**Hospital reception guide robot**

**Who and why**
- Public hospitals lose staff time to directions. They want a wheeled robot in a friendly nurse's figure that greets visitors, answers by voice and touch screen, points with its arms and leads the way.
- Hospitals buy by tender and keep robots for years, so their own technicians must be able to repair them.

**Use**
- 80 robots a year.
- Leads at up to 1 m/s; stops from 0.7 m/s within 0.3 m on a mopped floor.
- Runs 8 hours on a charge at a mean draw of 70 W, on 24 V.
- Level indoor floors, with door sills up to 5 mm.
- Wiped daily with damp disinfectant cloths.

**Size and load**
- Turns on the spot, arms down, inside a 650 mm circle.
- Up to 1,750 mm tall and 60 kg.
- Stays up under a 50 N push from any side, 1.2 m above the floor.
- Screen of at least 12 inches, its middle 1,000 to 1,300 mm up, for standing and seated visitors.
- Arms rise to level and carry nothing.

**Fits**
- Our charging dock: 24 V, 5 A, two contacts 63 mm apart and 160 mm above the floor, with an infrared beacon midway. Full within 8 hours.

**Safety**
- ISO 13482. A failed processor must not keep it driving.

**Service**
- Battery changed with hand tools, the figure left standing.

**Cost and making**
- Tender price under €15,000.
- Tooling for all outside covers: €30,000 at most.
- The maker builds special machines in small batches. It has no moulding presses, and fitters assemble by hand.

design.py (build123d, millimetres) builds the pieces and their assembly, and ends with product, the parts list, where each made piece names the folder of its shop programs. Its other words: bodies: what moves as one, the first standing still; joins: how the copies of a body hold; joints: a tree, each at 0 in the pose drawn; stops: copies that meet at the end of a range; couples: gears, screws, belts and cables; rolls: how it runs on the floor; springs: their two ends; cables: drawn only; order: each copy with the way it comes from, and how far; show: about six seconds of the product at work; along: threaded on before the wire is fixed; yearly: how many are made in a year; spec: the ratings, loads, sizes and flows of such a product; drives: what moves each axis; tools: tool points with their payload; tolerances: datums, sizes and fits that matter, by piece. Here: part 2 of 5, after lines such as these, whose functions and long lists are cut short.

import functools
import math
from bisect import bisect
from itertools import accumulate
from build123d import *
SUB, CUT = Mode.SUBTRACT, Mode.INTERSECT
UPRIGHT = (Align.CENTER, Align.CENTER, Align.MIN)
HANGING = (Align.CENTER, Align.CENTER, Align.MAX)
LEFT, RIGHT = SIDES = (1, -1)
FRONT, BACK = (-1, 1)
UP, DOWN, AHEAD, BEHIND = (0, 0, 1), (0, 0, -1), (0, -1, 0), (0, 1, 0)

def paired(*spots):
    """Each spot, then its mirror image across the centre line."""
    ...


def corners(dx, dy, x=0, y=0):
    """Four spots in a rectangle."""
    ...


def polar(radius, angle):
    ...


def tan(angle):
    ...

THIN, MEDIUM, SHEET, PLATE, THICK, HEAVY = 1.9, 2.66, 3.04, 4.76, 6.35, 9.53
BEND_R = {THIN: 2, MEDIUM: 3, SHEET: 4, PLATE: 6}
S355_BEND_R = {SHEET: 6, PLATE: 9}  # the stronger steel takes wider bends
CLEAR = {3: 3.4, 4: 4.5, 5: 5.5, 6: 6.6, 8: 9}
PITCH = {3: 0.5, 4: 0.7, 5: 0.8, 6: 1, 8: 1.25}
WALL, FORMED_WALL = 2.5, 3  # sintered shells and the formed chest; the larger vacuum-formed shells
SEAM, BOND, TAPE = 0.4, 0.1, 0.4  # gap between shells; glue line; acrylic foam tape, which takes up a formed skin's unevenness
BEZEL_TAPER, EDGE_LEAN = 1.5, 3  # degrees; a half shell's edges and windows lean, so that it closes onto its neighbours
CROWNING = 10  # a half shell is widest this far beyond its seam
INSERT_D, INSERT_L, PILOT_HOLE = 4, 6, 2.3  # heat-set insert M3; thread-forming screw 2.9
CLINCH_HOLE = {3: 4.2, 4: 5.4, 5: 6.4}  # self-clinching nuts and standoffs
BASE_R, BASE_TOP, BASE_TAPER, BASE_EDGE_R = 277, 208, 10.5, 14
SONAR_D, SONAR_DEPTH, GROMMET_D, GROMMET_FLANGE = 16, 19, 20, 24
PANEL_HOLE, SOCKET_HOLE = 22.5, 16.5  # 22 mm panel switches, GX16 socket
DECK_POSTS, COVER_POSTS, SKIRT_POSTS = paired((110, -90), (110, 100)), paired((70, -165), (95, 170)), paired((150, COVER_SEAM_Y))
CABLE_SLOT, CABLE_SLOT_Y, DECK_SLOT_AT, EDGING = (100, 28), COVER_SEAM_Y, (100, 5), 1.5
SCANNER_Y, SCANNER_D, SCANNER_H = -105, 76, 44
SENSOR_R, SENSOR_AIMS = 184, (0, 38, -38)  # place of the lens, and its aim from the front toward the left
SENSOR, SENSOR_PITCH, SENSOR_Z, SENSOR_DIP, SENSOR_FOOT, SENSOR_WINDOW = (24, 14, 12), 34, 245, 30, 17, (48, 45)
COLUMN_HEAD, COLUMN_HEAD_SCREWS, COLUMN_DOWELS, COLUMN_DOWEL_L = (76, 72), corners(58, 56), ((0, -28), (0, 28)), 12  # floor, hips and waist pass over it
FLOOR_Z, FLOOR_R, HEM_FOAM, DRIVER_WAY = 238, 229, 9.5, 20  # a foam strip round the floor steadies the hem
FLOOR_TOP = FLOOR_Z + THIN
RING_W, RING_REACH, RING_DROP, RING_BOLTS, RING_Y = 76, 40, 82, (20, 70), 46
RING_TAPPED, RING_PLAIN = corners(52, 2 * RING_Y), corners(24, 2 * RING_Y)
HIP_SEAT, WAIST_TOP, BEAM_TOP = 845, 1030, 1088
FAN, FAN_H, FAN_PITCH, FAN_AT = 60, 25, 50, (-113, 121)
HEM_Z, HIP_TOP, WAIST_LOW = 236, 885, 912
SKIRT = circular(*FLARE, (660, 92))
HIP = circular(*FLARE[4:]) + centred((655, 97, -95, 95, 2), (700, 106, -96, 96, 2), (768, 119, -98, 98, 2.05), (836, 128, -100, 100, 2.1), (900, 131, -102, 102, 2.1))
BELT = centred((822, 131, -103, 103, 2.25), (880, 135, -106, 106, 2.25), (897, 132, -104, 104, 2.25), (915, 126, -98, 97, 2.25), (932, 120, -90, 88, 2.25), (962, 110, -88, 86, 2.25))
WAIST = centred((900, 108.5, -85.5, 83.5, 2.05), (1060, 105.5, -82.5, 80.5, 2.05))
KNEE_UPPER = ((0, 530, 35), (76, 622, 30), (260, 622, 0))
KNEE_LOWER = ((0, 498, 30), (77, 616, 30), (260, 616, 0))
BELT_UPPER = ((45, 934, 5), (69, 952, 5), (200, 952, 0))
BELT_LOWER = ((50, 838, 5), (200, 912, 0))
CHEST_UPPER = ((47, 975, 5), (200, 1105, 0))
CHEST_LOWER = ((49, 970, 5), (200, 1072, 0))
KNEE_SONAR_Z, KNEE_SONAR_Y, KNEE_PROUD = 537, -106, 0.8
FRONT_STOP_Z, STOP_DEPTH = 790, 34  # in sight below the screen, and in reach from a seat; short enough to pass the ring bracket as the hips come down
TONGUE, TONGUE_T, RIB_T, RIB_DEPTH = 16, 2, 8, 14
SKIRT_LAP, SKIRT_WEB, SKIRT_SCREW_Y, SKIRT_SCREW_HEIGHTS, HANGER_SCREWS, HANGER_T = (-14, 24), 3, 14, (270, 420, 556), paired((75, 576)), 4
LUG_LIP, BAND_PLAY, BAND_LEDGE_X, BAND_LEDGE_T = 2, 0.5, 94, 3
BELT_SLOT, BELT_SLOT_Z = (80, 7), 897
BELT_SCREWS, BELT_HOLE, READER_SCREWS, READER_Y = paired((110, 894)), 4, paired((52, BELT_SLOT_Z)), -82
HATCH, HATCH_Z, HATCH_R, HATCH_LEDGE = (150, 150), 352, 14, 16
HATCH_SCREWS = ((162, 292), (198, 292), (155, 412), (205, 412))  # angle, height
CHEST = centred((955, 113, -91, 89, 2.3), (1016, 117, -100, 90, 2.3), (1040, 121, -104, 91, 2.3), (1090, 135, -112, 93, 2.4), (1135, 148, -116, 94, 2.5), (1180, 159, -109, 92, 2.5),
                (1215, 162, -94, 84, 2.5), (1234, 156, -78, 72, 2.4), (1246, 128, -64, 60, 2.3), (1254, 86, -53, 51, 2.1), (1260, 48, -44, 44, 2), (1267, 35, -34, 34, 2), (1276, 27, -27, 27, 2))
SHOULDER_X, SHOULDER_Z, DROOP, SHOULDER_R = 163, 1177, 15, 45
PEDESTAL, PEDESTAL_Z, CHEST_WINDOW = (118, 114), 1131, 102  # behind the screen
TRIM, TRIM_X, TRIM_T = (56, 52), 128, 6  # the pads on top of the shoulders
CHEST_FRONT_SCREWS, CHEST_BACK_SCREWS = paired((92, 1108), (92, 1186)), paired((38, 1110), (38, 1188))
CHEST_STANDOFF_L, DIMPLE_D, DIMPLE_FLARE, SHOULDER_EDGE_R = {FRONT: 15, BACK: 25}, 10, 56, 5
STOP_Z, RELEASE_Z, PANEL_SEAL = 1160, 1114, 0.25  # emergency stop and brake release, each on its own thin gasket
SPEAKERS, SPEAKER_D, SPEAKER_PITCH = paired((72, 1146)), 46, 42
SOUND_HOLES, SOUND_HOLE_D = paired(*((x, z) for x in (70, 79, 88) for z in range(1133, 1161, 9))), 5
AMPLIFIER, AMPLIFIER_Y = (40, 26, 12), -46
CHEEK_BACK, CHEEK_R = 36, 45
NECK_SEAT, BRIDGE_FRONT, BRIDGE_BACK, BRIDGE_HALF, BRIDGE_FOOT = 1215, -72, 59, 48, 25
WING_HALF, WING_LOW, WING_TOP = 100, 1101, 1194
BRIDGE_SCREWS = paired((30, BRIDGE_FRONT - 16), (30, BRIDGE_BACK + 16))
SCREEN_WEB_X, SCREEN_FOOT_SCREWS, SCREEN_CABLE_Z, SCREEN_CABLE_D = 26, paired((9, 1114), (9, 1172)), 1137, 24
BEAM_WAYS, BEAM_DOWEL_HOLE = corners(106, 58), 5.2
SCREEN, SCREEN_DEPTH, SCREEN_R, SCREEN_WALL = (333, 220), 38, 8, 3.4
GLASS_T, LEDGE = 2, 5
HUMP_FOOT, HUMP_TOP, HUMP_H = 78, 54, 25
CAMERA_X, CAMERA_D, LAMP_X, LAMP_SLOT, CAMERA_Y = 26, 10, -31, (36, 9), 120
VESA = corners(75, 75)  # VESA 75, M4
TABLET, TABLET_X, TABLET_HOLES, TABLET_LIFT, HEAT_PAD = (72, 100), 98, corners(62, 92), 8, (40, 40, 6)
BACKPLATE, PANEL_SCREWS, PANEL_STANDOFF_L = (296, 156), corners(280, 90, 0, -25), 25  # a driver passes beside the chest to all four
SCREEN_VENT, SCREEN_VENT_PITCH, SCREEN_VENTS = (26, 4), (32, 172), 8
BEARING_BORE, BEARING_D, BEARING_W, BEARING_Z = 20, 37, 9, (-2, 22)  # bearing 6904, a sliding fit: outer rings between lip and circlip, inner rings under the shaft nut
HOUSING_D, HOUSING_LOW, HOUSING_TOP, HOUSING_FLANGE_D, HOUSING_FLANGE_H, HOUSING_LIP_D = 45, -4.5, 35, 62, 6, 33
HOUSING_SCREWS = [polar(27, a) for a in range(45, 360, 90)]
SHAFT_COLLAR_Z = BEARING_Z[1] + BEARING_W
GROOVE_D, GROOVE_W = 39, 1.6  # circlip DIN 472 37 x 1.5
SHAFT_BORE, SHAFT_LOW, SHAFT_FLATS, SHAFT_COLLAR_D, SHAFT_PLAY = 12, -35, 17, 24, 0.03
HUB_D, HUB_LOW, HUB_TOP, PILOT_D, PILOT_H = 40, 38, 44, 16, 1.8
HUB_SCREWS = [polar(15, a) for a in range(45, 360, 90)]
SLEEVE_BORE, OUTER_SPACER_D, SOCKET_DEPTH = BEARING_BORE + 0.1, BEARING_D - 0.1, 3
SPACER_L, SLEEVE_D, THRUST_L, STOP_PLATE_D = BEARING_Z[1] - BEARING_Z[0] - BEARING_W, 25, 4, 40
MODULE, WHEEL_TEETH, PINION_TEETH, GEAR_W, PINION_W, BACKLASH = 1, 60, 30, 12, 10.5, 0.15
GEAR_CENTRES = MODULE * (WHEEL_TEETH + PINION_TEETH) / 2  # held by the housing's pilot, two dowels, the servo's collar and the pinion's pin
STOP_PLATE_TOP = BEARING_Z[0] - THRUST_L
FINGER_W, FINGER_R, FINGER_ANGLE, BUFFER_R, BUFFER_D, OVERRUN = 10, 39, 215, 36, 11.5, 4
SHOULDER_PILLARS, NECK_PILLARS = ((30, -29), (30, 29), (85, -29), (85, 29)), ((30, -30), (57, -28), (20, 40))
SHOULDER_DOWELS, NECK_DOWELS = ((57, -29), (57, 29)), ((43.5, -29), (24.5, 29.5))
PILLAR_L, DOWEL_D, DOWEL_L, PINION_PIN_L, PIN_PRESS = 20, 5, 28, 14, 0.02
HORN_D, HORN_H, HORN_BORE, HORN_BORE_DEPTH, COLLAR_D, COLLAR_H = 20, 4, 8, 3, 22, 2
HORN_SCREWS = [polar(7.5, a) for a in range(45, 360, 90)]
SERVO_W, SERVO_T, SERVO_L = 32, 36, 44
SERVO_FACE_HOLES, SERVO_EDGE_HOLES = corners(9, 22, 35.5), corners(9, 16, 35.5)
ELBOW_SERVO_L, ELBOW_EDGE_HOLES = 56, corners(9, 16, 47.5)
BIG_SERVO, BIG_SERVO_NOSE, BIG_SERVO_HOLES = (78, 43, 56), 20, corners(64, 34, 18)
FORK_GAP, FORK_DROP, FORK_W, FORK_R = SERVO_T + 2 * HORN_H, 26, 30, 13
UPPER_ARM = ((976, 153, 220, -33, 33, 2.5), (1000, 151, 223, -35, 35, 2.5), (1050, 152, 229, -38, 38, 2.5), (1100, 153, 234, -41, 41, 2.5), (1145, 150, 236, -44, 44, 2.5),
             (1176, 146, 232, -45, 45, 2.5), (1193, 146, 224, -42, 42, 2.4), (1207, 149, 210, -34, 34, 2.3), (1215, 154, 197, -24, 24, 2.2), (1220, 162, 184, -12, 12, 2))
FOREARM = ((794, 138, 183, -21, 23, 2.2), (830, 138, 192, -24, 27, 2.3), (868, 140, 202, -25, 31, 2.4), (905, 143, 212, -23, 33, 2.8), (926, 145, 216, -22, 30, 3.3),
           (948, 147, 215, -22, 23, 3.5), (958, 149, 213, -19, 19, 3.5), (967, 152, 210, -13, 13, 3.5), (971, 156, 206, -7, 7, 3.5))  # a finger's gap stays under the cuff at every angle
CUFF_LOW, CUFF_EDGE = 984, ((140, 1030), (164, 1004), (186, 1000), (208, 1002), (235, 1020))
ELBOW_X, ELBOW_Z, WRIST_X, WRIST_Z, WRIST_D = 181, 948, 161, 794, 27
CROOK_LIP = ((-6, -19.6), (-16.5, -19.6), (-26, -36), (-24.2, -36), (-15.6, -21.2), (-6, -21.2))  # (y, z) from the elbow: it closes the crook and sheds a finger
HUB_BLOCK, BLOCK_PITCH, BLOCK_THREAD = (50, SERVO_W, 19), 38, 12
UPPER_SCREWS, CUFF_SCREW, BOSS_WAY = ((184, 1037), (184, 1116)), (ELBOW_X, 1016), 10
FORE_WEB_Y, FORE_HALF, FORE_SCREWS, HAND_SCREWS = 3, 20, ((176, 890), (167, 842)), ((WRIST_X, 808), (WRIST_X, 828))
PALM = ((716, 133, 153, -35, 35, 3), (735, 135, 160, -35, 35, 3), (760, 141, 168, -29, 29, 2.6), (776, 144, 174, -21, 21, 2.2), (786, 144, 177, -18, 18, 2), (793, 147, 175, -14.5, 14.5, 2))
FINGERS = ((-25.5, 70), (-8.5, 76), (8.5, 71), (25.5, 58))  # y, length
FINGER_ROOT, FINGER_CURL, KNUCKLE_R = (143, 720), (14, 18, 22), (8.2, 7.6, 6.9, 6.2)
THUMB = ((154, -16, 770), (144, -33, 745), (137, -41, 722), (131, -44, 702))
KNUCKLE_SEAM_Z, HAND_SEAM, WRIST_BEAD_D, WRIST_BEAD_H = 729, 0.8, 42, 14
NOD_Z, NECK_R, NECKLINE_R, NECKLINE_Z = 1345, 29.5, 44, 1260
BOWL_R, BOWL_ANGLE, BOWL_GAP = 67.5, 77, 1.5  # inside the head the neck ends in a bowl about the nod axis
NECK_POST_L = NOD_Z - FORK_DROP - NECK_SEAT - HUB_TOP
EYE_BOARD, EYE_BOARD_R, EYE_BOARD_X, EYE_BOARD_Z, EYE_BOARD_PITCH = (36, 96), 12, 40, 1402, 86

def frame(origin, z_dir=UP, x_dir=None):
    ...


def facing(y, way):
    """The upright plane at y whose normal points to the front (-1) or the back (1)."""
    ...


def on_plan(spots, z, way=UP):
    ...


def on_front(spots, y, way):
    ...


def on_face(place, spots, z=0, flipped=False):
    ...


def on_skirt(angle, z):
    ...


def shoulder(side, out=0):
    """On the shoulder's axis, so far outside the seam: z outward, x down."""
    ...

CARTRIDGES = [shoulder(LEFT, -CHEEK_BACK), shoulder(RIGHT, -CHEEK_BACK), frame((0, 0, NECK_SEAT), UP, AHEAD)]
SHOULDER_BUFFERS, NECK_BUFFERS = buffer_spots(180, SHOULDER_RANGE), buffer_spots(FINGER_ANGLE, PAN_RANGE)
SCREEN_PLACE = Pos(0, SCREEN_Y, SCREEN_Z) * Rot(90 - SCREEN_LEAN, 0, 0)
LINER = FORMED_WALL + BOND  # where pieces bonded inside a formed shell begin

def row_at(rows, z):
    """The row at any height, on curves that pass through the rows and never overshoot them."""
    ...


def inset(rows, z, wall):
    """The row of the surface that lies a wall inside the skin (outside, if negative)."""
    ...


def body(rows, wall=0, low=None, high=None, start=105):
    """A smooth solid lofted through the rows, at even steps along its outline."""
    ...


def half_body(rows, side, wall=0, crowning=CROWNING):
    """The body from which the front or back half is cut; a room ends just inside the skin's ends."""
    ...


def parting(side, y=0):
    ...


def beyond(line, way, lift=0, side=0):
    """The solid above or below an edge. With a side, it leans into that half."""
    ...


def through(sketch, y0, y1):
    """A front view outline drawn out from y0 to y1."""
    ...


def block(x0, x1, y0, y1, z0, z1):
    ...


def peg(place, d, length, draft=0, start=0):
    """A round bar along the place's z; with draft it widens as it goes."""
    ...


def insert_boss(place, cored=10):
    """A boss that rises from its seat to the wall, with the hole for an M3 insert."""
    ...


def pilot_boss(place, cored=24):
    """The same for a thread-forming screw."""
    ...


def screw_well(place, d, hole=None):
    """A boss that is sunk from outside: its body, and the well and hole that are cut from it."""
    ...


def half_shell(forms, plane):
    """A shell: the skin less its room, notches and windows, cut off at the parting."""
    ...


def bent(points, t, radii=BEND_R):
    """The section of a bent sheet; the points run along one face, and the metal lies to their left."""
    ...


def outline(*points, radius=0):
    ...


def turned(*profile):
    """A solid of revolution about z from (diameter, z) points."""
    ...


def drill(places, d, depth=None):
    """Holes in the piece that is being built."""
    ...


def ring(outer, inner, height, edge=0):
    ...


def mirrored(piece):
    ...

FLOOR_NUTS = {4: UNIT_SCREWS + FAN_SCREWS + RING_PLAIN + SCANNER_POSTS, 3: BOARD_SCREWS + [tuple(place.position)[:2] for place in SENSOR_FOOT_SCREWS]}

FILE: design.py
def make_skirt_floor():
    with BuildPart() as floor:
        with BuildSketch(Plane.XY.offset(FLOOR_Z)):
            Circle(FLOOR_R)
            RectangleRounded(COLUMN_HEAD[0] + 2, COLUMN_HEAD[1] + 2, 6, mode=SUB)
            with Locations((0, CABLE_SLOT_Y)):
                SlotOverall(*CABLE_SLOT, mode=SUB)
            with Locations((0, SCANNER_Y)):  # the scanner lifts out here
                Circle(SCANNER_D / 2 + 3, mode=SUB)
            with Locations(*COVER_POSTS):  # a driver reaches the covers' screws here
                Circle(DRIVER_WAY / 2, mode=SUB)
            with Locations(*[Rot(0, 0, aim) * Pos(0, 9 - SENSOR_R) for aim in SENSOR_AIMS]):
                RectangleRounded(*SENSOR_WINDOW, 3, align=(Align.CENTER, Align.MAX), mode=SUB)
            for step in range(-2, 3):
                with Locations((FAN_AT[0] + 9 * step, FAN_AT[1])):
                    SlotOverall(54 - 4 * step * step, 6, rotation=90, mode=SUB)
        extrude(amount=THIN)
        drill(on_plan(SKIRT_POSTS, FLOOR_Z), CLEAR[6])
        drill(on_plan(FLOOR_NUTS[4], FLOOR_Z), CLINCH_HOLE[4])
        drill(on_plan(FLOOR_NUTS[3], FLOOR_Z), CLINCH_HOLE[3])
    return floor.part


AMPLIFIER_SCREWS = paired((AMPLIFIER[0] / 2 + 5, AMPLIFIER_Y))


def make_shoulder_beam():
    seat, down = CARTRIDGES[0].position, Plane(CARTRIDGES[0]).x_dir
    low = BEAM_TOP - PLATE
    heel, tip = seat + down * ((low - seat.Z) / down.Z), seat - down * CHEEK_R
    with BuildPart() as beam:
        extrude(Plane.XZ * bent([(-tip.X, tip.Z), (-heel.X, low), (heel.X, low), (tip.X, tip.Z)], PLATE, S355_BEND_R), CHEEK_R, both=True)
        fillet(beam.edges().filter_by(lambda e: abs(e.length - PLATE) < 0.01 and e.center().Z > seat.Z), CHEEK_R - 3)
        with BuildSketch(Plane.XY.offset(low)):
            with Locations((0, (BRIDGE_FRONT + BRIDGE_BACK) / 2)):
                RectangleRounded(2 * BRIDGE_HALF, BRIDGE_BACK - BRIDGE_FRONT + 2 * BRIDGE_FOOT, 12)
        extrude(amount=PLATE)
        drill(on_plan(BEAM_WAYS, low), GROMMET_D, 2 * PLATE)
        drill(on_plan(AMPLIFIER_SCREWS, low), 3, 2 * PLATE)
        drill(on_plan(COLUMN_HEAD_SCREWS, low), CLEAR[6], 2 * PLATE)
        drill(on_plan(COLUMN_DOWELS, low), BEAM_DOWEL_HOLE, 2 * PLATE)
        drill(on_plan(BRIDGE_SCREWS, low), 5, 2 * PLATE)
        for cartridge in CARTRIDGES[:2]:
            drill([cartridge], HOUSING_D, 2 * PLATE)
            drill(on_face(cartridge, SHOULDER_DOWELS), DOWEL_D - PIN_PRESS, 1.5 * PLATE)
            drill(on_face(cartridge, [*HOUSING_SCREWS, *SHOULDER_PILLARS]), 4, 1.5 * PLATE)
            drill(on_face(cartridge, SHOULDER_BUFFERS), 5, 1.5 * PLATE)
    return beam.part


SPEAKER_SCREWS = [spot for x, z in SPEAKERS for spot in corners(SPEAKER_PITCH, SPEAKER_PITCH, x, z)]


def make_neck_bridge():
    foot, front, back = BEAM_TOP + PLATE, BRIDGE_FRONT, BRIDGE_BACK
    with BuildPart() as bridge:
        extrude(Plane.YZ * bent([(back + BRIDGE_FOOT, foot), (back, foot), (back, NECK_SEAT), (front, NECK_SEAT), (front, foot), (front - BRIDGE_FOOT, foot)], PLATE), BRIDGE_HALF, both=True)
        fillet([e for group in (0, -1) for e in bridge.edges().filter_by(Axis.Z).group_by(Axis.Y)[group]], 10)
        with BuildSketch(Plane.XZ.offset(-front)):
            with Locations((0, (WING_LOW + WING_TOP) / 2)):
                RectangleRounded(2 * WING_HALF, WING_TOP - WING_LOW, 8)
        extrude(amount=-PLATE)
        with BuildSketch(Plane.XZ.offset(-back)):
            with Locations((0, STOP_Z)):
                RectangleRounded(44, 46, 4)
        extrude(amount=PLATE, mode=SUB)
        drill([CARTRIDGES[2]], HOUSING_D, 2 * PLATE)
        drill(on_face(CARTRIDGES[2], NECK_DOWELS), DOWEL_D - PIN_PRESS, 2 * PLATE)
        drill(on_face(CARTRIDGES[2], [*HOUSING_SCREWS, *NECK_PILLARS]), 4, 2 * PLATE)
        drill(on_face(CARTRIDGES[2], NECK_BUFFERS), 5, 2 * PLATE)
        drill(on_plan(BRIDGE_SCREWS, foot), CLEAR[5], 2 * PLATE)
        for spots, d in ((SPEAKERS, SPEAKER_D), ([(0, SCREEN_CABLE_Z)], SCREEN_CABLE_D), (SCREEN_FOOT_SCREWS, 5), (CHEST_FRONT_SCREWS, 4), (SPEAKER_SCREWS, 3)):
            drill(on_front(spots, front, FRONT), d, 2 * PLATE)
        drill(on_front(CHEST_BACK_SCREWS, back, BACK), 4, 2 * PLATE)
    return bridge.part


@functools.cache
def make_left_screen_bracket():
    """A web with a foot turned inward on the bridge and a flange turned outward behind the screen."""
    back, bend, half = SCREEN_PLACE * Pos(0, 0, -SCREEN_DEPTH), BEND_R[MEDIUM] + MEDIUM, 46
    inner, foot_low, foot_top = SCREEN_WEB_X - MEDIUM, SCREEN_FOOT_SCREWS[0][1] - 9, SCREEN_FOOT_SCREWS[-1][1] + 9
    low, top = ((back * Pos(0, v, -bend - 3)).position for v in (-half, half))
    with BuildPart() as bracket:
        extrude(Plane.YZ.offset(inner) * outline((BRIDGE_FRONT - bend - 3, foot_low), (BRIDGE_FRONT - bend - 3, foot_top), (top.Y, top.Z), (low.Y, low.Z)), MEDIUM, dir=(1, 0, 0))
        foot = bent([(SCREEN_WEB_X, BRIDGE_FRONT - bend - 3), (SCREEN_WEB_X, BRIDGE_FRONT), (0.5, BRIDGE_FRONT)], MEDIUM)
        extrude(Plane.XY.offset(foot_low) * foot, foot_top - foot_low, dir=UP)
        flange = bent([(VESA[0][0] + 10, 0), (inner, 0), (inner, -bend - 3)], MEDIUM)
        extrude(back * Plane.XZ.location * flange, half, both=True)
        drill(on_face(back, VESA[::2]), CLINCH_HOLE[4], 2 * MEDIUM)
        drill(on_front(SCREEN_FOOT_SCREWS[::2], BRIDGE_FRONT, FRONT), CLEAR[5], 2 * MEDIUM)
        drill(on_front([(0, SCREEN_CABLE_Z)], BRIDGE_FRONT, FRONT), SCREEN_CABLE_D + 2, 2 * MEDIUM)
    return bracket.part


def make_right_screen_bracket():
    return mirrored(make_left_screen_bracket())


# Joint cartridge

def make_bearing_housing():
    with BuildPart() as housing:
        Cylinder((HOUSING_D - SHAFT_PLAY) / 2, -HOUSING_LOW, align=HANGING)
        Cylinder(HOUSING_D / 2, HOUSING_TOP, align=UPRIGHT)
        Cylinder(HOUSING_FLANGE_D / 2, HOUSING_FLANGE_H, align=UPRIGHT)
        with Locations((0, 0, HOUSING_TOP)):
            CounterBoreHole(HOUSING_LIP_D / 2, BEARING_D / 2, HOUSING_TOP - BEARING_Z[0])
        with Locations((0, 0, SHAFT_COLLAR_Z)):
            Cylinder(GROOVE_D / 2, GROOVE_W, align=UPRIGHT, mode=SUB)
        rims = housing.edges().filter_by(GeomType.CIRCLE).group_by(Axis.Z)
        chamfer(rims[0] + rims[-1], 0.5)
        drill(HOUSING_SCREWS, CLEAR[4])
    return housing.part


def make_hollow_shaft():
    """Two bearing seats, then the gear wheel's seat with two flats, which ends in an M20 x 1 thread."""
    seat, pilot, top = BEARING_BORE - SHAFT_PLAY, PILOT_D - SHAFT_PLAY, HUB_TOP + PILOT_H
    with BuildPart() as shaft:
        add(turned((SHAFT_BORE + 2, SHAFT_LOW), (seat - 1.6, SHAFT_LOW), (seat, SHAFT_LOW + 0.8), (seat, BEARING_Z[0] - 1), (BEARING_BORE, BEARING_Z[0]), (BEARING_BORE, SHAFT_COLLAR_Z),
                   (SHAFT_COLLAR_D, SHAFT_COLLAR_Z), (SHAFT_COLLAR_D, HUB_LOW), (HUB_D, HUB_LOW), (HUB_D, HUB_TOP), (pilot, HUB_TOP), (pilot, top - 0.4), (pilot - 0.8, top),
                   (SHAFT_BORE + 1, top), (SHAFT_BORE, top - 0.5), (SHAFT_BORE, SHAFT_LOW + 1)))
        add([block(-BEARING_BORE, BEARING_BORE, s * (SHAFT_FLATS - SHAFT_PLAY) / 2, s * BEARING_BORE, SHAFT_LOW, STOP_PLATE_TOP + 1) for s in SIDES], mode=SUB)
        drill(on_plan(HUB_SCREWS, HUB_TOP), 4, HUB_TOP - HUB_LOW + 1)
    return shaft.part


def make_inner_spacer():
    return ring(SLEEVE_D, SLEEVE_BORE, SPACER_L, 0.3)


def make_outer_spacer():
    return ring(OUTER_SPACER_D, HOUSING_LIP_D, SPACER_L, 0.3)


def make_thrust_ring():
    return ring(SLEEVE_D, SLEEVE_BORE, THRUST_L, 0.3)


def shaft_keyhole(play=0):
    """A hole that fits the two flats of the hollow shaft."""
    with BuildSketch() as keyhole:
        Circle((BEARING_BORE + play) / 2)
        Rectangle(2 * BEARING_BORE, SHAFT_FLATS + play, mode=CUT)
    return keyhole.sketch


def make_stop_plate():
    """Its finger meets the stop screws just beyond the joint's range."""
    start = STOP_PLATE_D / 2 - 4
    with BuildPart() as plate:
        with BuildSketch():
            Circle(STOP_PLATE_D / 2)
            add(shaft_keyhole(0.2), mode=SUB)
            with Locations(Rot(0, 0, FINGER_ANGLE) * Pos((start + FINGER_R) / 2, 0)):
                RectangleRounded(FINGER_R - start, FINGER_W, 2)
        extrude(amount=PLATE / 2, both=True)
    return plate.part


def gear_outline(teeth):
    """Involute teeth of 20 degrees, the first on +x."""
    pitch_r = MODULE * teeth / 2
    base_r = pitch_r * math.cos(math.radians(20))

    def involute(r):
        a = math.acos(min(base_r / r, 1))
        return math.degrees(math.tan(a) - a)

    radii = (pitch_r - 1.25 * MODULE, pitch_r, pitch_r + MODULE)
    halves = [math.degrees((math.pi * MODULE - 2 * BACKLASH) / 4 / pitch_r) + involute(pitch_r) - involute(r) for r in radii]
    edges = []
    for k in range(teeth):
        rise, fall = ([polar(r, 360 * k / teeth + way * half) for r, half in zip(radii, halves)] for way in (-1, 1))
        edges += [Edge.make_three_point_arc(*rise), Edge.make_line(rise[2], fall[2]), Edge.make_three_point_arc(*reversed(fall)), Edge.make_line(fall[0], polar(radii[0], 360 * (k + 1) / teeth - halves[0]))]
    return Face(Wire(edges))


def make_gear_wheel():
    """Keyed by the shaft's flats, so that the servo's encoder always reads the joint."""
    with BuildPart() as wheel:
        extrude(gear_outline(WHEEL_TEETH).rotate(Axis.Z, 180 / WHEEL_TEETH), GEAR_W, dir=UP)
        with Locations(frame((0, 0, GEAR_W)), frame((0, 0, 0), DOWN)):
            CounterSinkHole(SHAFT_FLATS / 2 - 0.5, BEARING_BORE / 2 + 0.4, GEAR_W / 2 + 1, 90)
        extrude(shaft_keyhole(), GEAR_W, dir=UP, mode=SUB)
    return wheel.part


def make_pinion():
    with BuildPart() as pinion:
        extrude(gear_outline(PINION_TEETH), PINION_W, dir=UP)
        with Locations(frame((0, 0, PINION_W)), frame((0, 0, 0), DOWN)):
            CounterSinkHole((HORN_BORE - PIN_PRESS) / 2, HORN_BORE / 2 + 0.4, PINION_W / 2 + 1, 90)
        drill(HORN_SCREWS, CLEAR[3])
    return pinion.part


def make_shoulder_servo_plate():
    """About the cartridge's axis, with z = 0 on the servo's face."""
    with BuildPart() as plate:
        with BuildSketch():
            with Locations((63.5, 0)):
                RectangleRounded(80, 72, 6)
        extrude(amount=SHEET)
        drill([(GEAR_CENTRES, 0)], COLLAR_D)
        drill(SHOULDER_DOWELS, DOWEL_D + SHAFT_PLAY)
        drill(SHOULDER_PILLARS, CLEAR[4])
        drill([(GEAR_CENTRES + x, y) for x, y in BIG_SERVO_HOLES], CLEAR[3])
    return plate.part


def make_neck_servo_plate():
    with BuildPart() as plate:
        extrude(outline((23.5, -36), (64, -36), (64, 47), (13, 47), (13, 33), (23.5, 20), radius=5), SHEET, dir=UP)
        drill([(GEAR_CENTRES, 0)], COLLAR_D)
        drill(NECK_DOWELS, DOWEL_D + SHAFT_PLAY)
        drill(NECK_PILLARS, CLEAR[4])
        drill([(GEAR_CENTRES - y, x) for x, y in SERVO_FACE_HOLES], CLEAR[3])
    return plate.part


def make_servo_fork():
    """The servo's axis lies along x through the origin, and the base hangs below it."""
    half, knee = FORK_GAP / 2 + THIN, -FORK_DROP + THIN + BEND_R[THIN] + 2
    with BuildPart() as fork:
        extrude(Plane.XZ * bent([(-half, FORK_R), (-half, -FORK_DROP), (half, -FORK_DROP), (half, FORK_R)], THIN), FORK_W / 2, both=True)
        with BuildSketch(Plane.YZ):
            Circle(FORK_R)
            add(outline(*paired((FORK_R, 0)), (-FORK_W / 2, knee), *paired((-FORK_W / 2, -FORK_DROP)), (FORK_W / 2, knee)))
        extrude(amount=half, both=True, mode=CUT)
        drill(on_face(Plane.YZ.location, HORN_SCREWS), CLEAR[3])
        drill([Plane.YZ.location], HORN_BORE + 0.2)
        drill(HUB_SCREWS, CLEAR[4])
        drill([(0, 0)], PILOT_D + 0.2)
    return fork.part


# Skirt, hips, belt and waist

@functools.cache
def skirt_form(wall=0):
    """The round body that lies a wall inside the skirt's skin."""
    low, high = SKIRT[0][0] + 8 - wall / 2, SKIRT[-1][0] - 8 + wall / 2
    with BuildPart() as form:
        with BuildSketch(Plane.XZ):
            with BuildLine():
                flare = Spline([(inset(SKIRT, z, wall)[1], z) for z in (low + (high - low) * k / 24 for k in range(25))])
                Polyline(flare @ 1, (0, high), (0, low), flare @ 0)
            make_face()
        revolve(axis=Axis.Z)
    return form.part


def hip_form(wall=0):
    return body(HIP, wall, HIP[0][0] + 20 - wall, HIP[-1][0] - 6 + wall)


def hatch_outline(grow=0):
    with BuildSketch() as opening:
        with Locations((0, HATCH_Z)):
            RectangleRounded(HATCH[0] + 2 * grow, HATCH[1] + 2 * grow, max(HATCH_R + grow, 6))
    return opening.sketch


SKIRT_SEATS = [on_skirt(side * (90 + math.degrees(math.asin(SKIRT_SCREW_Y / row_at(SKIRT, z)[1]))), z) for side in SIDES for z in SKIRT_SCREW_HEIGHTS]


def skirt_half(side):
    with BuildPart() as skirt:
        add(skirt_form())
        add(skirt_form(FORMED_WALL), mode=SUB)
        split(bisect_by=parting(side))
        split(bisect_by=Plane.XY.offset(HEM_Z))
        add(beyond(KNEE_LOWER, 1), mode=SUB)
    return skirt.part


def make_skirt_front():
    return skirt_half(FRONT)


def make_skirt_back():
    with BuildPart() as skirt:
        add(skirt_half(BACK))
        add(through(hatch_outline(), 0, 300), mode=SUB)
        drill(SKIRT_SEATS, CLEAR[4], 2 * FORMED_WALL)  # wide for their M3 screws, as a formed shell needs
    return skirt.part


def on_hips(z):
    """In the middle of the hips' front, square to it."""
    low, middle, high = (Vector(0, row_at(HIP, z + rise)[2], z + rise) for rise in (-1, 0, 1))
    return frame(middle, Vector(1, 0, 0).cross(high - low), (1, 0, 0))


FRONT_STOP_SEAT = on_hips(FRONT_STOP_Z)


def make_hip_back():
    """Drawn as it leaves the former, which is the front half's place; it is turned round to the back."""
    with BuildPart() as hip:
        add(hip_form())
        add(hip_form(FORMED_WALL), mode=SUB)
        split(bisect_by=parting(FRONT))
        split(bisect_by=Plane.XY.offset(HIP_TOP), keep=Keep.BOTTOM)
        add(beyond(KNEE_UPPER, -1), mode=SUB)
    return hip.part


def make_hip_front():
    """From the same former, and drilled for the front stop button."""
    with BuildPart() as hip:
        add(make_hip_back())
        add(peg(FRONT_STOP_SEAT, PANEL_HOLE, 14, start=-9), mode=SUB)
    return hip.part


KNEE_SONAR = frame((0, KNEE_SONAR_Y, KNEE_SONAR_Z), AHEAD, (1, 0, 0))


def make_knee_band():
    """Has a tongue inside hips and skirt, two hangers for the skirt, and the seat of the knee sonar."""
    root = KNEE_LOWER[1][1] - TONGUE
    with BuildPart() as band:
        add(skirt_form(-KNEE_PROUD) & beyond(KNEE_LOWER, 1, SEAM) & beyond(KNEE_UPPER, -1, -SEAM))
        add(skirt_form(LINER) & beyond(KNEE_LOWER, 1, -TONGUE) & beyond(KNEE_UPPER, -1, TONGUE))
        add(skirt_form(LINER + TONGUE_T), mode=SUB)
        for side, (x, z) in zip(SIDES, HANGER_SCREWS):
            hanger = outline(*[(x + side * dx, height) for dx, height in ((-6, z - 6), (6, z - 6), (6, root), (13, root), (13, root + 24), (-6, root))])
            add(through(hanger, SKIRT_WEB / 2, SKIRT_WEB / 2 + HANGER_T))
        drill(on_front(HANGER_SCREWS, 0, BACK), CLEAR[3], 2 * HANGER_T)
        add(peg(KNEE_SONAR, GROMMET_FLANGE, 11, start=-11))
        drill([KNEE_SONAR], GROMMET_D, 20)
    return band.part


def seam_rib(rows, low, high, arcs=8, gap=BOND):
    """The outline of a rib that follows a formed shell's inside at its seam, as (x, z)."""
    heights = [low + (high - low) * k / (2 * arcs) for k in range(2 * arcs + 1)]
    with BuildSketch() as rib:
        with BuildLine():
            outer, inner = ([(inset(rows, z, LINER + gap + depth)[1], z) for z in heights] for depth in (0, RIB_DEPTH))
            for edge in (outer, inner):
                for k in range(0, 2 * arcs, 2):
                    ThreePointArc(edge[k:k + 3])
            Line(outer[0], inner[0])
            Line(outer[-1], inner[-1])
        make_face()
    return rib.sketch


@functools.cache
def make_left_skirt_rib():
    """A strip behind the seam: bonded to the skirt's front half, screwed to the knee band and to the back half."""
    low, high, (x, z) = FLOOR_TOP + 8, HANGER_SCREWS[0][1] + 6, HANGER_SCREWS[0]
    with BuildPart() as rib:
        add(block(0, BASE_R, *SKIRT_LAP, low, high))
        add(skirt_form(LINER), mode=CUT)
        add(skirt_form(LINER + WALL), mode=SUB)
        extrude(Plane.XZ * seam_rib(SKIRT, low, high, gap=1), SKIRT_WEB / 2, both=True)
        add(block(x - 5, x + 14, SKIRT_WEB / 2 - 10, SKIRT_WEB / 2, z - 5, z + 5))
        add([peg(seat, 9, 8, start=-LINER - 9) for seat in SKIRT_SEATS[:3]])
        drill(SKIRT_SEATS[:3], INSERT_D, 14)
        drill(on_front(HANGER_SCREWS[:1], 0, BACK), INSERT_D, 10)
    return rib.part


def make_right_skirt_rib():
    return mirrored(make_left_skirt_rib())


def make_hip_rib():
    """Joins the hip's halves, and ends in the lug that carries the belt."""
    x, z = BELT_SCREWS[0]
    with BuildPart() as rib:
        with BuildSketch(Plane.XZ):
            add(seam_rib(HIP, KNEE_UPPER[1][1] + TONGUE + 2, HIP_TOP - 1, 6))
            add(outline((x + 8, HIP_TOP - 45), (x + 11, z + 8), (x - 8, z + 8), (x - 8, HIP_TOP - 14), radius=3))
        extrude(amount=RIB_T / 2, both=True)
        drill(on_front(BELT_SCREWS[:1], 0, FRONT), BELT_HOLE)
    return rib.part


def make_hip_lug():
    """A pad bonded inside the front of the hip: its lip hooks over the hip's edge, and its ribbed shelf lands on a ring bracket."""
    half, heel, shelf = RING_W / 2, -RING_Y + 9, 5
    with BuildPart() as lug:
        add(block(-half, half, -200, heel, HIP_SEAT, HIP_TOP + LUG_LIP))
        add(hip_form(LINER + WALL), mode=SUB)
        add(block(-half, half, -200, heel, HIP_SEAT, HIP_SEAT + shelf))
        for x in (-half, -1.5, half - 3):
            extrude(Plane.YZ.offset(x) * outline((heel, HIP_SEAT + shelf), (-120, HIP_SEAT + shelf), (-120, HIP_SEAT + 32), (-96, HIP_SEAT + 32)), 3, dir=(1, 0, 0))
        add(hip_form(LINER) + (hip_form() & block(-half - 1, half + 1, -200, 0, HIP_TOP + 2 * BOND, HIP_TOP + LUG_LIP + 1)), mode=CUT)
        drill(on_plan(RING_TAPPED[:2], HIP_SEAT), CLEAR[5])
    return lug.part


HATCH_SEATS = [on_skirt(angle, z) for angle, z in HATCH_SCREWS]


def make_hatch():
    with BuildPart() as hatch:
        add(skirt_form())
        add(skirt_form(FORMED_WALL), mode=SUB)
        add(through(hatch_outline(-0.6), 60, 300), mode=CUT)
        with BuildSketch() as vents:
            with Locations((0, HATCH_Z)), GridLocations(0, 12, 1, 7):
                SlotOverall(84, 4)
        add(through(vents.sketch, 60, 300), mode=SUB)
        for seat in HATCH_SEATS:
            add(peg(seat, CLEAR[3], 12, start=-6), mode=SUB)
    return hatch.part


def make_hatch_frame():
    with BuildPart() as ledge:
        add(through(hatch_outline(10) - hatch_outline(-HATCH_LEDGE), 0, 300))
        add(skirt_form(LINER), mode=CUT)
        add(skirt_form(LINER + WALL), mode=SUB)
        add([peg(seat, 9, 8, start=-LINER - 9) for seat in HATCH_SEATS])
        drill(HATCH_SEATS, INSERT_D, 14)
    return ledge.part


def belt_half(side):
    skin, room = half_body(BELT, side, 0, 6), half_body(BELT, side, WALL, 6)
    windows = [beyond(BELT_UPPER, 1), beyond(BELT_LOWER, -1)]
    seats = on_front(BELT_SCREWS, side * RIB_T / 2, side)
    if side == FRONT:
        bosses = [insert_boss(seat) for seat in seats] + [pilot_boss(seat) for seat in on_front(READER_SCREWS, READER_Y, FRONT)]
        with BuildPart() as slot:
            with BuildSketch(facing(READER_Y - 8, FRONT)), Locations((0, BELT_SLOT_Z)):
                SlotOverall(BELT_SLOT[0] - 1, BELT_SLOT[1] - 1)
            extrude(amount=30, taper=-2)
        windows.append(slot.part)
    else:
        bosses, wells = zip(*(screw_well(seat, 3, BELT_HOLE) for seat in seats))
        windows += wells
    return half_shell((skin, room - bosses, windows, []), parting(side))


def make_belt_front():
    return belt_half(FRONT)


def make_belt_back():
    return belt_half(BACK)


def waist_forms():
    """An upturned cup whose top hangs on two ring brackets."""
    skin, room = body(WAIST, 0, None, WAIST_TOP), body(WAIST, WALL, WAIST[0][0] + WALL, WAIST_TOP - WALL)
    with BuildPart() as window:
        with BuildSketch(Plane.XY.offset(WAIST_TOP - WALL - 1)):
            RectangleRounded(130, COLUMN_HEAD[1] + 3, 16)
        extrude(amount=10, taper=-3)
    return skin, room, [window.part, *(peg(seat, CLEAR[5], 10, 1, -WALL - 0.5) for seat in on_plan(RING_TAPPED, WAIST_TOP))], []


def make_waist():
    return half_shell(waist_forms(), Plane.XY.offset(WAIST_LOW))


# Chest and screen

def make_chest_band():
    """Hangs round the waist by two ledges, which are bonded to its top; the tongue locates the lower edges of the chest's halves."""
    with BuildPart() as band:
        add(body(CHEST, 0.6, None, 1060) & beyond(CHEST_LOWER, 1) & beyond(CHEST_UPPER, -1, -SEAM))
        add(body(WAIST, -2, 950, 1055) & beyond(CHEST_LOWER, 1, 2) & beyond(CHEST_UPPER, -1, 12))
        add(body(WAIST, -BAND_PLAY, 945), mode=SUB)
        add([body(WAIST, -1.5, 1010, 1050) & block(side * BAND_LEDGE_X, side * 200, -30, 30, WAIST_TOP, WAIST_TOP + BAND_LEDGE_T) for side in SIDES])
    return band.part


def past_shoulder(arm, side, out):
    """All that lies outside a shoulder's end face, which leans into that half."""
    return block(-120, 52, -150, 150, 0, 100).moved(shoulder(arm, out) * Rot(-arm * side * EDGE_LEAN, 0, 0))


def pedestal(wall):
    with BuildPart() as boss:
        with BuildSketch(facing(-80, FRONT)), Locations((0, PEDESTAL_Z)):
            RectangleRounded(PEDESTAL[0] + 8 - 2 * wall, PEDESTAL[1] + 8 - 2 * wall, 16 - wall)
        extrude(amount=130, taper=2)
        split(bisect_by=Plane(SCREEN_PLACE * Pos(0, 0, -SCREEN_DEPTH - 1 - wall)), keep=Keep.BOTTOM)
    return boss.part


def on_chest(x, z, side):
    """A place on the chest's skin, z to the front or the back."""
    _, half, y0, y1, fullness = row_at(CHEST, z)
    depth = (CROWNING + (y1 if side == BACK else -y0)) * (1 - abs(x / half) ** fullness) ** (1 / fullness) - CROWNING
    return on_front([(x, z)], side * depth, side)[0]


def on_spine(z):
    """In the middle of the chest's back, square to it."""
    low, middle, high = (on_chest(0, z + rise, BACK).position for rise in (-1, 0, 1))
    return frame(middle, (high - low).cross(Vector(1, 0, 0)), (1, 0, 0))


STOP_SEAT, RELEASE_SEAT = on_spine(STOP_Z), on_spine(RELEASE_Z)
CHEST_POSTS = {FRONT: on_front(CHEST_FRONT_SCREWS, BRIDGE_FRONT, FRONT), BACK: on_front(CHEST_BACK_SCREWS, BRIDGE_BACK, BACK)}

CHEST_SEATS = {side: [post * Pos(0, 0, CHEST_STANDOFF_L[side] + WALL) for post in posts] for side, posts in CHEST_POSTS.items()}


def chest_form(side, wall=0):
    """The chest's outside or, with a wall, its inside: the body, both shoulder sockets, and a dimple for each screw."""
    sockets = [peg(shoulder(arm) * Rot(0, 0, -90 * arm * side), 2 * (SHOULDER_R - wall), 35, start=-30) - past_shoulder(arm, side, -1 - wall) for arm in SIDES]
    with BuildPart() as chest:
        add(half_body(CHEST, side, wall))
        add([socket.fillet(SHOULDER_EDGE_R - wall, socket.edges().filter_by(GeomType.ELLIPSE)) for socket in sockets])
        add([peg(seat, DIMPLE_D + 2 * wall * tan(45 - DIMPLE_FLARE / 2), 20, DIMPLE_FLARE, -wall) for seat in CHEST_SEATS[side]], mode=SUB)
    return chest.part


def chest_window(inward=0):
    with BuildSketch() as window:
        with Locations((0, PEDESTAL_Z)):
            RectangleRounded(CHEST_WINDOW - 2 * inward, CHEST_WINDOW - 2 * inward, 10)
    return window.sketch


def chest_holes(side):
    own = [(on_chest(*spot, FRONT), SOUND_HOLE_D) for spot in SOUND_HOLES] if side == FRONT else [(STOP_SEAT, PANEL_HOLE), (RELEASE_SEAT, SOCKET_HOLE)]
    return own + [(seat, CLEAR[5]) for seat in CHEST_SEATS[side]] + [(shoulder(arm), HOUSING_D + 3) for arm in SIDES]


def chest_half(side):
    skin, room = chest_form(side), chest_form(side, WALL)
    with BuildPart() as half:
        add(skin)
        add(room, mode=SUB)
        split(bisect_by=parting(side))
        split(bisect_by=Plane.XY.offset(NECKLINE_Z - SEAM), keep=Keep.BOTTOM)
        add(beyond(CHEST_UPPER, -1), mode=SUB)
        add([peg(place, d, 12, start=-8) for place, d in chest_holes(side)], mode=SUB)
        if side == FRONT:
            add(through(chest_window(), -150, -80), mode=SUB)
    return half.part


def make_chest_front():
    return chest_half(FRONT)


def make_chest_back():
    return chest_half(BACK)


def make_screen_pedestal():
    """Bonded to the chest round its window; it hides the screen's brackets."""
    with BuildPart() as hood:
        add(pedestal(0))
        add(pedestal(WALL), mode=SUB)
        add(half_body(CHEST, FRONT).moved(Pos(0, -TAPE, 0)), mode=SUB)
        add(through(chest_window(), -250, -80), mode=SUB)
    return hood.part


@functools.cache
def make_left_shoulder_trim():
    """A pad over the seam on top of the shoulder, bonded to the chest's front half."""
    with BuildPart() as trim:
        with BuildSketch(Plane.XY.offset(CHEST[6][0])), Locations((TRIM_X, 0)):
            RectangleRounded(*TRIM, 14)
        extrude(amount=60)
        add(half_body(CHEST, FRONT).moved(Pos(0, 0, TRIM_T)), mode=CUT)
        add(half_body(CHEST, FRONT).moved(Pos(TAPE, 0, TAPE)), mode=SUB)
        split(bisect_by=Plane.XZ)
        mirror(about=Plane.XZ)
    return trim.part


def make_right_shoulder_trim():
    return mirrored(make_left_shoulder_trim())


def screen_outline(inward=0):
    x, y = SCREEN[0] / 2, SCREEN[1] / 2
    with BuildSketch() as shape:
        add(outline((-x, -y), (x, -y), (x, y), (HUMP_FOOT, y), *paired((HUMP_TOP, y + HUMP_H)), (-HUMP_FOOT, y), (-x, y)))
        if inward:
            offset(amount=-inward, kind=Kind.INTERSECTION)
        fillet(shape.vertices().filter_by(lambda v: abs(v.X) > x - 20), max(SCREEN_R - inward, 8 if inward >= LEDGE else 0))
        fillet(shape.vertices().filter_by(lambda v: abs(v.X) < HUMP_FOOT + 5), 14)
    return shape.sketch


def screen_forms():
    """A shallow tray with a ledge for the glass and a hump for the camera."""
    floor, step = WALL - SCREEN_DEPTH, GLASS_T + WALL
    with BuildPart() as skin:
        extrude(Plane.XY.offset(1) * screen_outline(), step + 1, dir=DOWN, taper=BEZEL_TAPER)
        extrude(Plane.XY.offset(-step) * screen_outline(LEDGE), SCREEN_DEPTH - step, dir=DOWN, taper=12)
    with BuildPart() as room:
        extrude(Plane.XY.offset(0.5) * screen_outline(SCREEN_WALL), GLASS_T + 0.5, dir=DOWN, taper=BEZEL_TAPER)
        extrude(Plane.XY.offset(-GLASS_T) * screen_outline(LEDGE + 2), -floor - GLASS_T, dir=DOWN, taper=12)
    holes = [(VESA, CLEAR[4]), (PANEL_SCREWS, CLEAR[3]), ([(0, 0)], SCREEN_CABLE_D)]
    with BuildPart() as vents:
        with BuildSketch(Plane.XY.offset(floor + 0.5)), GridLocations(*SCREEN_VENT_PITCH, SCREEN_VENTS, 2):
            SlotOverall(*SCREEN_VENT)
        extrude(amount=-6)
    return skin.part, room.part, [vents.part, *(peg(seat, d, 6, 1) for spots, d in holes for seat in on_plan(spots, floor + 0.5, DOWN))], []


def make_screen_housing():
    return half_shell(screen_forms(), Plane(origin=(0, 0, 0), z_dir=DOWN))


TABLET_SCREWS = [(TABLET_X + x, y) for x, y in TABLET_HOLES]


def make_screen_backplate():
    """Lies on the housing's floor, takes a push on the glass to the brackets, and spreads the computer's heat."""
    with BuildPart() as plate:
        with BuildSketch():
            RectangleRounded(*BACKPLATE, 8)
        extrude(amount=SHEET)
        for spots, d in ((VESA, CLEAR[4]), (PANEL_SCREWS, CLEAR[3]), (TABLET_SCREWS, CLINCH_HOLE[3]), ([(0, 0)], SCREEN_CABLE_D + 6)):
            drill(spots, d)
    return plate.part


GLASS = tuple(size - 2 * SCREEN_WALL - 1 for size in SCREEN)


def camera_windows(play=0):
    with BuildSketch() as windows:
        with Locations((CAMERA_X, CAMERA_Y)):
            Circle(CAMERA_D / 2 - play)
        with Locations((LAMP_X, CAMERA_Y)):
            SlotOverall(LAMP_SLOT[0] - 2 * play, LAMP_SLOT[1] - 2 * play)
    return windows.sketch


def make_camera_cover():
    with BuildPart() as cover:
        with BuildSketch():
            add(screen_outline(SCREEN_WALL + 0.4))
            with Locations((0, GLASS[1] / 2 + 0.3)):
                Rectangle(2 * HUMP_FOOT - 4, 2 * HUMP_H, align=(Align.CENTER, Align.MIN), mode=CUT)
            add(camera_windows(), mode=SUB)
        extrude(amount=GLASS_T, dir=DOWN)
    return cover.part


# Arms

BLOCK_SCREWS = paired((BLOCK_PITCH / 2, HUB_BLOCK[2] / 2))


def make_hub_block():
    """Bolted to the shoulder's hub, with z along the axis; the upper arm's two plates lie against its sides."""
    with BuildPart() as hub:
        with BuildSketch():
            RectangleRounded(*HUB_BLOCK[:2], 2)
        extrude(amount=HUB_BLOCK[2])
        Hole(SHAFT_BORE / 2)
        drill([(0, 0)], PILOT_D, SOCKET_DEPTH)
        drill(HUB_SCREWS, CLEAR[4])
        for way in (FRONT, BACK):
            drill(on_front(BLOCK_SCREWS, way * SERVO_W / 2, way), 5, BLOCK_THREAD)
        drill(on_front(BLOCK_SCREWS, 0, FRONT), 5 - PITCH[5])
    return hub.part


def on_hub(x, z):
    """A spot of the left hub block, as seen from the front."""
    spot = (CARTRIDGES[0] * Pos(x, 0, HUB_TOP + z)).position
    return spot.X, spot.Z


PLATE_HUB_SCREWS = [on_hub(*spot) for spot in BLOCK_SCREWS]
PLATE_SERVO_SCREWS = [(ELBOW_X + y, ELBOW_Z + x) for x, y in ELBOW_EDGE_HOLES]


def arm_plate(*holes):
    """From the hub block down to the elbow servo; it lies about y = 0, and turned round it serves the right arm."""
    half, reach, low = SERVO_T / 2, HUB_BLOCK[0] / 2 + 1, CUFF_LOW + WALL + 0.2
    side = outline(on_hub(-reach, 0.5), on_hub(reach, 0.5), (ELBOW_X - half, UPPER_SCREWS[1][1]), (ELBOW_X - half, low), (ELBOW_X + half, low),
                   (ELBOW_X + half, SHOULDER_Z), on_hub(-reach, HUB_BLOCK[2] + 1), radius=4)
    with BuildPart() as plate:
        extrude(Plane.XZ * side, SHEET / 2, both=True)
        for spots, d in ((PLATE_HUB_SCREWS, CLEAR[5]), (PLATE_SERVO_SCREWS, CLEAR[3]), *holes):
            drill(on_front(spots, 0, FRONT), d)
    return plate.part


def make_front_arm_plate():
    """The front shell's bosses pass through it."""
    return arm_plate((UPPER_SCREWS, BOSS_WAY))


def make_rear_arm_plate():
    """Carries both half shells and the cuff."""
    return arm_plate((UPPER_SCREWS, CLEAR[3]), ([CUFF_SCREW], 3))


FOREARM_SCREWS = [(ELBOW_X + x, y) for x, y in HUB_SCREWS if y < 0]


@functools.cache
def make_left_forearm_link():
    top, back, end = ELBOW_Z - FORK_DROP, FORE_WEB_Y + SHEET, HAND_SCREWS[0][1] - 8
    with BuildPart() as link:
        extrude(Plane.YZ.offset(ELBOW_X) * bent([(back, end), (back, top), (-FORK_W / 2 - 1, top)], SHEET, S355_BEND_R), 2 * FORE_HALF, both=True)
        side = [(ELBOW_X + FORE_HALF, top), (ELBOW_X + FORE_HALF, top - 18), (WRIST_X + 11, end), (WRIST_X - 11, end), (ELBOW_X - FORE_HALF, top - 18), (ELBOW_X - FORE_HALF, top)]
        add(through(outline(*side), -30, 30), mode=CUT)
        drill(on_plan(FOREARM_SCREWS, top), CLEAR[4], 2 * SHEET)
        drill(on_front(FORE_SCREWS + HAND_SCREWS, back, BACK), CLEAR[3], 2 * SHEET)
    return link.part


def make_right_forearm_link():
    return mirrored(make_left_forearm_link())


def arm_half(rows, side, y, spots, seat, openings):
    """Half of an arm shell, parted at y. The front has a lip and insert bosses, the back a rebate and screw wells."""
    def layer(wall):
        return body(rows, wall, rows[0][0] + wall, rows[-1][0] - wall, -90 * side)

    seats = on_front(spots, seat, side)
    with BuildPart() as shell:
        add(layer(0))
        split(bisect_by=parting(side, y))
        if side == FRONT:
            add(layer(WALL / 2 + 0.15) & block(0, 300, y - 2, y + 2, 0, 2000))
            add(layer(WALL), mode=SUB)
            add([insert_boss(place) & layer(WALL / 2 + 0.15) for place in seats])
        else:
            bosses, wells = zip(*(screw_well(place, 3) for place in seats))
            add((layer(WALL / 2 - 0.15) & block(0, 300, y - 2, y + 2.4, 0, 2000)) - bosses, mode=SUB)
            add(layer(WALL) - bosses, mode=SUB)
            add(list(wells), mode=SUB)
        for opening in openings:
            add(opening, mode=SUB)
    return shell.part


def under_cuff_edge(lift=0):
    with BuildSketch() as region:
        with BuildLine():
            edge = Spline([(x, z + lift) for x, z in CUFF_EDGE])
            Polyline(edge @ 1, (CUFF_EDGE[-1][0], ELBOW_Z), (CUFF_EDGE[0][0], ELBOW_Z), edge @ 0)
        make_face()
    return through(region.sketch, -60, 60)[0]


@functools.cache
def upper_arm_half(side):
    inboard = block(-80, 60, -80, 80, -60, 0).moved(shoulder(LEFT, 1))
    return arm_half(UPPER_ARM, side, 0, UPPER_SCREWS, SERVO_W / 2 + SHEET * (side == BACK), [under_cuff_edge(SEAM), inboard])


@functools.cache
def forearm_half(side):
    half, reach = SERVO_T / 2 + 0.6, SERVO_W / 2 + WALL + 1
    across = Plane((ELBOW_X, 0, ELBOW_Z), x_dir=BEHIND, z_dir=(1, 0, 0))
    with BuildPart() as crook:
        extrude(across * outline(*CROOK_LIP[1:3], (-60, CROOK_LIP[2][1]), (-60, 30), (60, 30), (60, 2), (reach, 2), (reach, CROOK_LIP[0][1])), half, both=True)
    wrist = [peg(frame((WRIST_X, 0, WRIST_Z - 1)), WRIST_D + 0.6, WALL + 2.5)]
    if side == FRONT:
        wrist.append(block(WRIST_X - WRIST_D / 2 - 0.2, WRIST_X + WRIST_D / 2 + 0.2, 0, WRIST_D, WRIST_Z - 1, WRIST_Z + WALL + 1.5))
    with BuildPart() as shell:
        if side == FRONT:
            extrude(across * outline(*CROOK_LIP), half + 2, both=True)
            add(body(FOREARM, 0.5, ELBOW_Z - 50, ELBOW_Z), mode=CUT)
        add(arm_half(FOREARM, side, FORE_WEB_Y + SHEET / 2, FORE_SCREWS, FORE_WEB_Y + SHEET * (side == BACK), [crook.part, *wrist]))
    return shell.part


def make_left_upper_arm_front():
    return upper_arm_half(FRONT)


def make_left_upper_arm_back():
    return upper_arm_half(BACK)


def make_right_upper_arm_front():
    return mirrored(upper_arm_half(FRONT))


def make_right_upper_arm_back():
    return mirrored(upper_arm_half(BACK))


def make_left_forearm_front():
    return forearm_half(FRONT)


def make_left_forearm_back():
    return forearm_half(BACK)


def make_right_forearm_front():
    return mirrored(forearm_half(FRONT))


def make_right_forearm_back():
    return mirrored(forearm_half(BACK))


COVER_HALF, PLATE_BACK = (SERVO_T / 2 - 0.2, SERVO_W / 2 + WALL), SERVO_W / 2 + SHEET


def make_elbow_cover():
    """A band round the end of the elbow servo, bonded into the cuff; the elbow's axis lies along x through the origin."""
    with BuildPart() as cover:
        with BuildSketch(Plane.YZ):
            with Locations((0, SERVO_L)):
                SlotCenterToCenter(2 * SERVO_L, 2 * COVER_HALF[1], rotation=90)
                SlotCenterToCenter(2 * SERVO_L, SERVO_W + 0.6, rotation=90, mode=SUB)
            Rectangle(2 * SERVO_W, 2 * (CUFF_LOW + WALL - ELBOW_Z), mode=CUT)
        extrude(amount=COVER_HALF[0], both=True)
    return cover.part


@functools.cache
def make_left_cuff():
    """Closes the upper arm round the elbow cover; its tongue lies inside both half shells, and its lug is screwed to the rear plate."""
    top, (x, y) = CUFF_EDGE[0][1] + 15, (size + BOND for size in COVER_HALF)
    with BuildPart() as cuff:
        add(body(UPPER_ARM, -0.6, CUFF_LOW, top) & under_cuff_edge())
        fillet(cuff.edges().group_by(Axis.Z)[0], 2)
        add(body(UPPER_ARM, WALL + 0.3, CUFF_LOW + 1, top) & under_cuff_edge(6))
        add(body(UPPER_ARM, WALL + 1.6, CUFF_LOW + WALL, top + 1), mode=SUB)
        with BuildSketch(Plane.XY.offset(CUFF_LOW)), Locations((ELBOW_X, 0)):
            Rectangle(2 * x + 0.4, 2 * y)
            Rectangle(FORK_GAP + 0.6, COLLAR_D + 0.6)
        extrude(amount=WALL + 0.2, mode=SUB)
        add(block(ELBOW_X - 4.5, ELBOW_X + 4.5, PLATE_BACK, PLATE_BACK + WALL, CUFF_LOW + 1, CUFF_SCREW[1] + 5))
        drill(on_front([CUFF_SCREW], PLATE_BACK, BACK), CLEAR[3], WALL + 0.5)
    return cuff.part


def make_right_cuff():
    return mirrored(make_left_cuff())


def digit(points):
    """A finger or thumb: three bones between rounded knuckles, with a seam round the middle two."""
    joints = [Vector(*p) for p in points]
    knuckles = [Solid.make_sphere(r, Plane(p, z_dir=(1, 0.2, 0))) for p, r in zip(joints, KNUCKLE_R)]
    bones = [Solid.make_cone(r0 - 0.7, r1 - 0.5, (b - a).length, Plane(a, z_dir=b - a)) for a, b, r0, r1 in zip(joints, joints[1:], KNUCKLE_R, KNUCKLE_R[1:])]
    seams = [ring(2 * r + 2, 2 * r - 3, HAND_SEAM).moved(frame(b, b - a) * Pos(0, 0, -HAND_SEAM / 2)) for a, b, r in zip(joints, joints[1:3], KNUCKLE_R[1:])]
    return knuckles[0] + (bones + knuckles[1:]) - seams


def wrist_bead():
    """The rounded collar between the palm and the forearm's end."""
    with BuildPart() as bead:
        with Locations((WRIST_X, 0, WRIST_Z - HAND_SEAM)):
            Cylinder(WRIST_BEAD_D / 2, WRIST_BEAD_H, align=HANGING)
        fillet(bead.edges().filter_by(GeomType.CIRCLE), 6)
    return bead.part


@functools.cache
def make_left_hand():
    with BuildPart() as hand:
        add(body(PALM))
        add(block(0, 200, -50, 50, KNUCKLE_SEAM_Z, KNUCKLE_SEAM_Z + HAND_SEAM) - body(PALM, HAND_SEAM, KNUCKLE_SEAM_Z - 6, KNUCKLE_SEAM_Z + 6), mode=SUB)
        for y, length in FINGERS:
            points = [(FINGER_ROOT[0], y, FINGER_ROOT[1])]
            for share, curl in zip((0.38, 0.3, 0.24), FINGER_CURL):
                drop, inward = polar(share * length, curl)
                points.append((points[-1][0] - inward, y, points[-1][2] - drop))
            add(digit(points))
        add(digit(THUMB))
        add(wrist_bead())
        add(peg(frame((WRIST_X, 0, WRIST_Z - 3)), WRIST_D, WALL + 4))
        add(body(PALM, WALL, FINGER_ROOT[1] + 9, WRIST_Z - 6), mode=SUB)
        add(peg(frame((WRIST_X, FORE_WEB_Y + 4, WRIST_Z - 10)), 7, 20), mode=SUB)  # lets the powder out
        add(block(WRIST_X - 8, WRIST_X + 8, FORE_WEB_Y - 12, FORE_WEB_Y, WRIST_Z, HAND_SCREWS[1][1] + 7))
        drill(on_front(HAND_SCREWS, FORE_WEB_Y, BACK), INSERT_D, INSERT_L + 2)
    return hand.part


def make_right_hand():
    return mirrored(make_left_hand())


# Neck and head

def make_neck_post():
    """Lengthens the pan shaft: a socket for its pilot below, the same pilot above."""
    top, pilot = NECK_POST_L + PILOT_H, PILOT_D - SHAFT_PLAY
    with BuildPart() as post:
        add(turned((PILOT_D + 1, 0), (HUB_D - 1, 0), (HUB_D, 0.5), (HUB_D, NECK_POST_L), (pilot, NECK_POST_L), (pilot, top - 0.4), (pilot - 0.8, top), (SHAFT_BORE + 1, top),
                   (SHAFT_BORE, top - 0.5), (SHAFT_BORE, SOCKET_DEPTH), (PILOT_D, SOCKET_DEPTH), (PILOT_D, 0.5)))
        drill(HUB_SCREWS, CLEAR[4])
    return post.part


def make_neck_sleeve():
    """Sits on the pan housing, and the chest's halves close into the groove under its collar. Its bowl shuts the head's opening at every angle."""
    seat, flange, cove = NECK_SEAT + HOUSING_TOP, NECKLINE_Z - 7, 11
    foot, bore = HOUSING_D / 2 + 0.1, HUB_D / 2 + 1
    with BuildPart() as sleeve:
        with BuildSketch(Plane.XZ):
            add(outline((0, seat - 8), (foot + 3, seat - 8), (foot + 3, flange - WALL), (NECKLINE_R + 4, flange - WALL), (NECKLINE_R + 4, flange), (NECK_R + 2, flange),
                        (NECK_R + 2, NECKLINE_Z), (NECKLINE_R, NECKLINE_Z), (NECKLINE_R, NECKLINE_Z + 1), (NECK_R + cove, NECKLINE_Z + 1), (NECK_R, NECKLINE_Z + 1 + cove), (NECK_R, NOD_Z), (0, NOD_Z)))
            with Locations((NECK_R + cove, NECKLINE_Z + 1 + cove)):
                Circle(cove, mode=SUB)
            with Locations((0, NOD_Z)):
                Circle(BOWL_R)
                Circle(BOWL_R - WALL, mode=SUB)
            add(outline((0, seat - 8), (foot + 0.5, seat - 8), (foot, seat - 7.5), (foot, seat), (bore, seat), (bore, seat + WALL), (NECK_R - WALL, NECKLINE_Z), (NECK_R - WALL, NOD_Z), (0, NOD_Z)), mode=SUB)
            with Locations((0, NOD_Z - polar(BOWL_R, BOWL_ANGLE)[0])):
                Rectangle(2 * BOWL_R, 2 * BOWL_R, align=(Align.MIN, Align.MAX), mode=CUT)
        revolve(axis=Axis.Z)
    return sleeve.part


FRAME_SCREWS = [(y, NOD_Z + x) for x, y in SERVO_EDGE_HOLES]
EYE_BOARD_SCREWS = paired(*((EYE_BOARD_X, EYE_BOARD_Z + way * EYE_BOARD_PITCH / 2) for way in (-1, 1)))
